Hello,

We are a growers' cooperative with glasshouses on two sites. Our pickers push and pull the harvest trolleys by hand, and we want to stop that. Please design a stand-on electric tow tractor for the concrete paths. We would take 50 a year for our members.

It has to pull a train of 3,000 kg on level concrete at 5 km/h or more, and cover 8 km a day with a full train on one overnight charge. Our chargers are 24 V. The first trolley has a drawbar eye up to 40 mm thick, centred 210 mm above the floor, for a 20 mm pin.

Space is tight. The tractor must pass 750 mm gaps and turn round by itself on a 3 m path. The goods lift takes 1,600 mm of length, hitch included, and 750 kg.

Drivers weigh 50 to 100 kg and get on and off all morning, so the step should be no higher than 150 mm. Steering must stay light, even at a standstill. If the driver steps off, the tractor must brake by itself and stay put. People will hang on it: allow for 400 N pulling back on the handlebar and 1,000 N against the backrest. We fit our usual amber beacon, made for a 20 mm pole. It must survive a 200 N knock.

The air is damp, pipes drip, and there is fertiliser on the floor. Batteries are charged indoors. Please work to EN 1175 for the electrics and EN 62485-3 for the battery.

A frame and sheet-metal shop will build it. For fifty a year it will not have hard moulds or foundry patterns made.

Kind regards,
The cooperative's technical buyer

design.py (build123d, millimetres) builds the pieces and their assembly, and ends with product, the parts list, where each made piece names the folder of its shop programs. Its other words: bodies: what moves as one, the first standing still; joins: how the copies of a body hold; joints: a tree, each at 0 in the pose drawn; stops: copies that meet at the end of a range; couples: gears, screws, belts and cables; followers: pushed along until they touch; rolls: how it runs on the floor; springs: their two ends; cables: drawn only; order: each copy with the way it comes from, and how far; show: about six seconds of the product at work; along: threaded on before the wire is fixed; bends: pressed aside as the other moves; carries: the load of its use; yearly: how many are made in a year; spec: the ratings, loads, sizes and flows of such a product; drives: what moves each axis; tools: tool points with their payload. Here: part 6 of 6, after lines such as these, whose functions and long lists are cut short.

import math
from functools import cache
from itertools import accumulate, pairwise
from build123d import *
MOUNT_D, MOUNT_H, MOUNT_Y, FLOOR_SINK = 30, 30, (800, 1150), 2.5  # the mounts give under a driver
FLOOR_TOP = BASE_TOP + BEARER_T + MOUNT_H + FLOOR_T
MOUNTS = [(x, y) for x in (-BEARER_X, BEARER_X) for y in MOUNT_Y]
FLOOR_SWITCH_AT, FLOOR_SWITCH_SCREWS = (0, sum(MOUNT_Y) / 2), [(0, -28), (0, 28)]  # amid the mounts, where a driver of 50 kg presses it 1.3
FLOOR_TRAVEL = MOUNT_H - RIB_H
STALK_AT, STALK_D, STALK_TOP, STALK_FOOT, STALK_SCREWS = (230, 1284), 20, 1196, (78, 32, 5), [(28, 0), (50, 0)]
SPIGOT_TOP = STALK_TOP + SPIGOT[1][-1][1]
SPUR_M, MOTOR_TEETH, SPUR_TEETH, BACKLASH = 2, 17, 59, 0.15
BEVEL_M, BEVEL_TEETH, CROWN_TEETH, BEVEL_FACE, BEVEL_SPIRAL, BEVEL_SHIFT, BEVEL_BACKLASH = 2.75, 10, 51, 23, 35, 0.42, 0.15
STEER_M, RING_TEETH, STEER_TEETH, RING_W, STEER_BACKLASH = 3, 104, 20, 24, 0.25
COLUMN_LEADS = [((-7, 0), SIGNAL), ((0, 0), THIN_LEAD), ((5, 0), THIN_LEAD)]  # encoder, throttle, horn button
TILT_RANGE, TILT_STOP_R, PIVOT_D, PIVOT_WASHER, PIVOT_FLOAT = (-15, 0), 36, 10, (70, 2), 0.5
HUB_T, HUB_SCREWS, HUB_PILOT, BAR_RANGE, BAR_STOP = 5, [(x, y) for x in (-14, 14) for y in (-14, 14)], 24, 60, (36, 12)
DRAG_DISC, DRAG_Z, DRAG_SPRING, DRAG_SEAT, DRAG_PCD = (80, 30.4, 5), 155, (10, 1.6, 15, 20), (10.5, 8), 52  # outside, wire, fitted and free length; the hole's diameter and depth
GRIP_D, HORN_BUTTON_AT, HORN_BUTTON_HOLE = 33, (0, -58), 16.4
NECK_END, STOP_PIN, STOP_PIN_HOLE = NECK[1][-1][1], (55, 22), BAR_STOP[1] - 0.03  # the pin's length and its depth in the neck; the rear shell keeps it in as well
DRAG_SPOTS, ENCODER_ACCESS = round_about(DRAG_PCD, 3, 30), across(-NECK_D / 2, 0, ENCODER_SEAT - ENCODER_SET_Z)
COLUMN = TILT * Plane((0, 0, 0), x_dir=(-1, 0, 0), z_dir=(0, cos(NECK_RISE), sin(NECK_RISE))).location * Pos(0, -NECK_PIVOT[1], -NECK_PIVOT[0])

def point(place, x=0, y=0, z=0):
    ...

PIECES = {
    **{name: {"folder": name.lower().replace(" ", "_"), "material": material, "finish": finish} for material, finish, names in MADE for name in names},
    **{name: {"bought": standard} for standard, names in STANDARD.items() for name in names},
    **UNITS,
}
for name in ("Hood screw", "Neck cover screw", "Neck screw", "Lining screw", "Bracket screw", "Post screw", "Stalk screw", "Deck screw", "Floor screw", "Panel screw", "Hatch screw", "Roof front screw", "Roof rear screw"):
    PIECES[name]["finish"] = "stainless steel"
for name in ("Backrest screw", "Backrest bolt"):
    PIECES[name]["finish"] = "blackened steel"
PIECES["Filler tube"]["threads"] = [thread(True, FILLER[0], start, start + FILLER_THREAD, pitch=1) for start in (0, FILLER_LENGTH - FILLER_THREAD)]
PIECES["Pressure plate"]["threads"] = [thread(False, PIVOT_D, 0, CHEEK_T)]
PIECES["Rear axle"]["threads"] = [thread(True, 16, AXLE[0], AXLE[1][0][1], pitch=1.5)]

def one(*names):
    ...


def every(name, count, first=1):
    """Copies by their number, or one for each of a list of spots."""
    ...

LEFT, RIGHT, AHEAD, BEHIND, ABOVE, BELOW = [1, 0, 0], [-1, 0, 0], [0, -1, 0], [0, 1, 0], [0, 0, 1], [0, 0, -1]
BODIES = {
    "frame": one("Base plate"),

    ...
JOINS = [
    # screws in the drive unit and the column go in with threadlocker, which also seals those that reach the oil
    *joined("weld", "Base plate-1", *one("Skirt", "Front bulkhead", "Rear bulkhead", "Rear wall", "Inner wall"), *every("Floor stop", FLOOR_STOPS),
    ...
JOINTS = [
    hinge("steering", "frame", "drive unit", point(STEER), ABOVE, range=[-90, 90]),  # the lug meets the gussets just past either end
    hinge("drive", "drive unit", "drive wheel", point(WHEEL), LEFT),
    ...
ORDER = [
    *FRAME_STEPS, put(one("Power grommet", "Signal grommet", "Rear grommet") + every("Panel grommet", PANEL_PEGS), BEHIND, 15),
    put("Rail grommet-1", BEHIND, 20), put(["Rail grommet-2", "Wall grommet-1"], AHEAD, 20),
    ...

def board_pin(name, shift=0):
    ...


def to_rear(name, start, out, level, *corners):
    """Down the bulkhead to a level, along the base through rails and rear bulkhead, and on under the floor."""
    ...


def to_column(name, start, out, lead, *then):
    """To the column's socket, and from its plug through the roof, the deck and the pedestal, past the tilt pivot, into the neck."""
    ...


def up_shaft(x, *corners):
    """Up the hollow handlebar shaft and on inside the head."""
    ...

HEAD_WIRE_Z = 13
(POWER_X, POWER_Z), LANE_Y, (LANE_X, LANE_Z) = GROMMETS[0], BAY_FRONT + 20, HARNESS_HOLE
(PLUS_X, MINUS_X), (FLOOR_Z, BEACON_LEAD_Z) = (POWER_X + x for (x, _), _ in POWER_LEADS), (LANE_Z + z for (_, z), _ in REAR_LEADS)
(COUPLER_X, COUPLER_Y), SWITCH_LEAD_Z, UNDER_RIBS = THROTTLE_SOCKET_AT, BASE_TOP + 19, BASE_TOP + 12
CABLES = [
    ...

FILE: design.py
    *to_column("button", board_pin("button"), 320, COLUMN_LEADS[2], *up_shaft(-2, (-2, HORN_BUTTON_AT[1] + 7, HEAD_WIRE_Z))),
    to_rear("floor", board_pin("floor"), 304, FLOOR_Z, (LANE_X, 795, UNDER_RIBS), (LANE_X, 860, UNDER_RIBS), (LANE_X, 920, SWITCH_LEAD_Z), (LANE_X, FLOOR_SWITCH_AT[1] - 21, SWITCH_LEAD_Z)),
    to_rear("beacon", board_pin("beacon"), 296, BEACON_LEAD_Z, *((x, y, UNDER_RIBS - 7) for x, y in ((LANE_X, 795), (32, 860), (32, 1090), (LANE_X, 1160), (LANE_X, 1215))),
            *((x, y, BEACON_LEAD_Z) for x, y in ((LANE_X, 1250), (LANE_X, STALK_AT[1] + 5), (190, STALK_AT[1] + 5))), (190, STALK_AT[1] + 5, 700), (*STALK_AT, 800), (*STALK_AT, SPIGOT_TOP)),
]


product = {
    "name": "Stand-on tow tractor",
    "yearly": 50,
    "pieces": PIECES,
    "bodies": BODIES,
    "joins": JOINS,
    "joints": JOINTS,
    "stops": [*({"joint": "tilt", "at": at, "between": ["Tilt stop screw-1", "Pedestal cheek-1"]} for at in TILT_RANGE),
              *({"joint": "handlebar", "at": at, "between": ["Handlebar hub-1", "Stop pin-1"]} for at in (-BAR_RANGE, BAR_RANGE)),
              {"joint": "floor", "at": -FLOOR_TRAVEL, "between": one("Floor spar", "Floor stop")},
              {"joint": "hatch", "at": 0, "between": one("Battery hatch", "Rear bulkhead")}, {"joint": "hatch", "at": 180, "between": one("Latch wing", "Rear bulkhead")}],
    "couples": [
        {"follows": "bevel pinion", "drive": "drive", "ratio": -CROWN_TEETH / BEVEL_TEETH, "between": one("Bevel pinion", "Crown wheel")},
        {"follows": "rotor", "drive": "bevel pinion", "ratio": -SPUR_TEETH / MOTOR_TEETH, "between": one("Motor pinion", "Spur wheel")},
        {"follows": "steering pinion", "drive": "steering", "ratio": -RING_TEETH / STEER_TEETH, "between": one("Steering pinion", "Ring gear")},
    ],
    "followers": [{"joint": "floor plunger", "between": one("Floor plunger", "Floor striker"), "toward": 1}],
    "bends": [one("Hitch clip", "Hitch pin"), *([mount, top] for mount, top in zip(every("Floor mount", MOUNTS), every("Floor mount top", MOUNTS)))],
    "springs": [{"copy": copy, "from": ["column", point(COLUMN, *spot, NECK_END - DRAG_SEAT[1])], "to": ["column", point(COLUMN, *spot, DRAG_Z)]} for copy, spot in zip(every("Drag spring", DRAG_SPOTS), DRAG_SPOTS)],
    "rolls": {"along": AHEAD, "wheels": [["drive", "Drive tyre-1"], ["left wheel", "Rear tyre-1"], ["right wheel", "Rear tyre-2"]], "driven_by": "drive"},
    "drives": [
        {"joint": "steering", "by": one("Steering motor", "Steering output"), "rated": 168, "peak": 300, "speed": 69},  # 34 N m x 5.2 x 0.95
        {"joint": "drive", "by": one("Traction stator", "Traction rotor"), "rated": 131, "peak": 345, "speed": 761, "brake": True},  # 8 N m x 17.7 x 0.93; held to 5.5 km/h, at 2250 rpm
    ],
    "tools": [{"on": "Floor plate-1", "at": [0, FLOOR_SWITCH_AT[1], FLOOR_TOP], "payload_kg": 100}],  # the driver
    "carries": [{"on": one("Floor plate"), "newtons": 1000}, {"on": one("Hitch pin"), "newtons": 3000, "way": BEHIND}],  # the motor's peak pull; 3,000 kg roll at 740 N, and the tyre grips to 2,440
    "cables": CABLES,
    "order": ORDER,
    "show": [
        {"move": {"floor": -FLOOR_SINK, "throttle": 20}, "seconds": 0.5},
        {"move": {"drive": 540}, "seconds": 1.5},
        {"move": {"handlebar": 40, "steering": 60}, "seconds": 1},
        {"move": {"handlebar": -40, "steering": -60}, "seconds": 1.8},
        {"move": {"handlebar": 0, "steering": 0}, "seconds": 1},
        {"move": {"drive": 900, "throttle": 0}, "seconds": 1.2},
    ],
    "spec": {
        "grams": 650000,
        "volts": 24,
        "watts": 2300,
        "loads": [{"on": "Handlebar tube-1", "newtons": 400, "way": BEHIND}, {"on": "Stalk-1", "newtons": 200, "way": AHEAD}, {"on": "Backrest bracket-1", "newtons": 1000, "way": BEHIND}],
    },
}
